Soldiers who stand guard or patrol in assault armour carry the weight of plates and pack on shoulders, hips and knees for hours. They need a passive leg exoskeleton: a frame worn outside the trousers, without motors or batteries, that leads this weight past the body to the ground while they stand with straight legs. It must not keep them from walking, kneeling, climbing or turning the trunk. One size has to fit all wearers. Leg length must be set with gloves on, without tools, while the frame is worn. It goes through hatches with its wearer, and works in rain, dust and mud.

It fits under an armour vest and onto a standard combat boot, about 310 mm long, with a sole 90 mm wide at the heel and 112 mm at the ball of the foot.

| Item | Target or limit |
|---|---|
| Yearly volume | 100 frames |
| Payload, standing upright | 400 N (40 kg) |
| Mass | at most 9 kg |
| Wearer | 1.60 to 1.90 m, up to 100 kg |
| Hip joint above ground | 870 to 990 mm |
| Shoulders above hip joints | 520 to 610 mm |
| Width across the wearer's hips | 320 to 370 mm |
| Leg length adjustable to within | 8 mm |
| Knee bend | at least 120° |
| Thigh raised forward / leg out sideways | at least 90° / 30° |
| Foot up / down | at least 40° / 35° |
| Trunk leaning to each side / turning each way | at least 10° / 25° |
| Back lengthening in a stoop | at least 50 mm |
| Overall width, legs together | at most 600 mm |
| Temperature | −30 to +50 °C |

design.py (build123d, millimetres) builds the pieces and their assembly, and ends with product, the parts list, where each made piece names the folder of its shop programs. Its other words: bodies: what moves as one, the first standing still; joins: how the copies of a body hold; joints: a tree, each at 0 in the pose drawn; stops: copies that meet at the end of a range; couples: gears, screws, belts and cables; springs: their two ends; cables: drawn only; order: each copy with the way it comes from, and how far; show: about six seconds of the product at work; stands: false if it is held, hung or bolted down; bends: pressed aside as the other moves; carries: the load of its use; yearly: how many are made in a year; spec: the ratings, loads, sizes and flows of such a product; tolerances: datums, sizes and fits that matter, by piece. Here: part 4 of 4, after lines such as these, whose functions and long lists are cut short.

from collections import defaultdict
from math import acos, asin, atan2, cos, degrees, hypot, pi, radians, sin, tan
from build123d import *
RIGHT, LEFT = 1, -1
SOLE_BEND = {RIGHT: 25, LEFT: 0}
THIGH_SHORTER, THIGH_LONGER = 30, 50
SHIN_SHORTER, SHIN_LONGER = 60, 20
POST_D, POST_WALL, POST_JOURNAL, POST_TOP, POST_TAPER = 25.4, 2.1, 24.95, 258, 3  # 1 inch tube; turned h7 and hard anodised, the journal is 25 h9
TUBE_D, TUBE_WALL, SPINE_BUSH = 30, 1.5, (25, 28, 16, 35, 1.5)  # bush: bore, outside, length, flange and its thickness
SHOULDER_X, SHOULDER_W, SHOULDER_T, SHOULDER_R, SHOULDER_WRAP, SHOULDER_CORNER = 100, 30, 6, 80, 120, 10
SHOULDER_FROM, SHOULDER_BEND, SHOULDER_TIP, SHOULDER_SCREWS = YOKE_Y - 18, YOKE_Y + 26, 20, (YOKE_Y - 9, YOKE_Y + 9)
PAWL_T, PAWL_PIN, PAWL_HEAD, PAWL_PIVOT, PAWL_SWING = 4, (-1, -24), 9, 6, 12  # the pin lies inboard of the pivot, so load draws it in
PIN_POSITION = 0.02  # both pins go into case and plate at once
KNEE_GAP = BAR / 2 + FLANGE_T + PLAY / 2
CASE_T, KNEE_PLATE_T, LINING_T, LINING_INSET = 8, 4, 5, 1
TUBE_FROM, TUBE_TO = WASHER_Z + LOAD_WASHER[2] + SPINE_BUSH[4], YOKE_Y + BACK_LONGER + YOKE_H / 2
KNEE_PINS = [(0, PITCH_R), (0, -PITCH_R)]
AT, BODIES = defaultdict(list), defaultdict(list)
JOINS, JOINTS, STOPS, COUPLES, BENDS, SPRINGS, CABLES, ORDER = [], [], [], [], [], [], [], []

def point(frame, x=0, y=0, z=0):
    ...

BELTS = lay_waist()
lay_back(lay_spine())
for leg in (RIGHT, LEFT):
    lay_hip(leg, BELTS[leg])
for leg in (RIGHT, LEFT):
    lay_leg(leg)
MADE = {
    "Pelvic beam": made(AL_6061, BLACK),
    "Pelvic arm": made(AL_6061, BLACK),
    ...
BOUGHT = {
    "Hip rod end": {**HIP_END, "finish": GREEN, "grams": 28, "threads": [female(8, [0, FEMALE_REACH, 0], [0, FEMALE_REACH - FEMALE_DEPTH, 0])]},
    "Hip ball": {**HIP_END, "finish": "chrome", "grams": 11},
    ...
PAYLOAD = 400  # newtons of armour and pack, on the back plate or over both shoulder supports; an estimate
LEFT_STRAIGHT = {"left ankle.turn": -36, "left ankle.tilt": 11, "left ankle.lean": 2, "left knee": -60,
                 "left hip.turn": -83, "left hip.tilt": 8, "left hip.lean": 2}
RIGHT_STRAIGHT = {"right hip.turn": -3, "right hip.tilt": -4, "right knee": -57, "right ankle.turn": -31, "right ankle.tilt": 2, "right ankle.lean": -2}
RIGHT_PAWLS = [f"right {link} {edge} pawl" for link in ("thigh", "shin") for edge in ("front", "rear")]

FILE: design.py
product = {
    "name": "Passive leg exoskeleton",
    "yearly": 100,
    "pieces": {**{name: {"folder": name.lower().replace(" ", "_"), **piece} for name, piece in MADE.items()}, **BOUGHT},
    "bodies": {"left foot": BODIES["left foot"], **BODIES},
    "joins": JOINS,  # "tie": webbing that is looped through a slot and sewn to itself, or threaded through a buckle
    "joints": JOINTS,  # "load": the wearer's leg or trunk moves and holds the joint, and ends the turn of hip and ankle
    "stops": STOPS,
    "couples": COUPLES,
    "bends": BENDS,
    "springs": SPRINGS,
    "cables": CABLES,  # the pawls' pull wires; the frame is passive, and has no electrics
    "order": ORDER,
    "carries": [{"on": ["Back plate-1"], "newtons": PAYLOAD}],
    "tolerances": {
        **{name: {"features": [{"at": [x, y, z], "position": PIN_POSITION} for x, y in KNEE_PINS]}
           for name, z in (("Knee case", -KNEE_GAP - CASE_T / 2), ("Knee plate", 0))},
        "Spine post": {"features": [{"at": [POST_JOURNAL / 2, 0, 0], "size": "h7", "ra": 0.8}]},
        "Spine tube": {"features": [{"at": [SPINE_BUSH[1] / 2, 0, TUBE_FROM + SPINE_BUSH[2] / 2], "size": "H7"}]},
    },
    "stands": False,  # it is worn
    "show": [
        {"move": {**LEFT_STRAIGHT, "right hip.turn": 30, "right sole": -SOLE_BEND[RIGHT], "spine.slide": 35}, "seconds": 1.6},
        {"move": {"right hip.turn": 65, "right knee": -15, "right ankle.turn": -30, "spine.turn": -20, "spine sway": 8}, "seconds": 0.8},
        {"move": {**RIGHT_STRAIGHT, "spine.turn": 0, "spine.slide": 0, "spine sway": 0}, "seconds": 0.8},
        {"move": {"right hip swing": 22, "right hip.tilt": -12, "spine sway": -12, **dict.fromkeys(RIGHT_PAWLS, PAWL_SWING)}, "seconds": 0.7},
        {"move": {"right thigh length": -THIGH_SHORTER, "right shin length": -SHIN_SHORTER}, "seconds": 0.6},
        {"move": {"right thigh length": 0, "right shin length": 0}, "seconds": 0.5},
        {"move": {"right hip swing": 0, "right hip.tilt": 0, "spine sway": 0, "right hip.turn": 20, "right knee": 0, **dict.fromkeys(RIGHT_PAWLS, 0)}, "seconds": 0.7},
        {"move": dict.fromkeys([*LEFT_STRAIGHT, *RIGHT_STRAIGHT, "right sole"], 0), "seconds": 1.3},
    ],
    "spec": {
        "grams": 6800,
        "use": "outdoor",
        "celsius": [-30, 50],
        "loads": [{"on": f"Shoulder support-{k}", "newtons": PAYLOAD / 2, "way": [0, 0, -1],
                   "at": point(frame, SHOULDER_R, SHOULDER_BEND + SHOULDER_R)} for k, frame in enumerate(AT["Shoulder support"], 1)],
    },
}
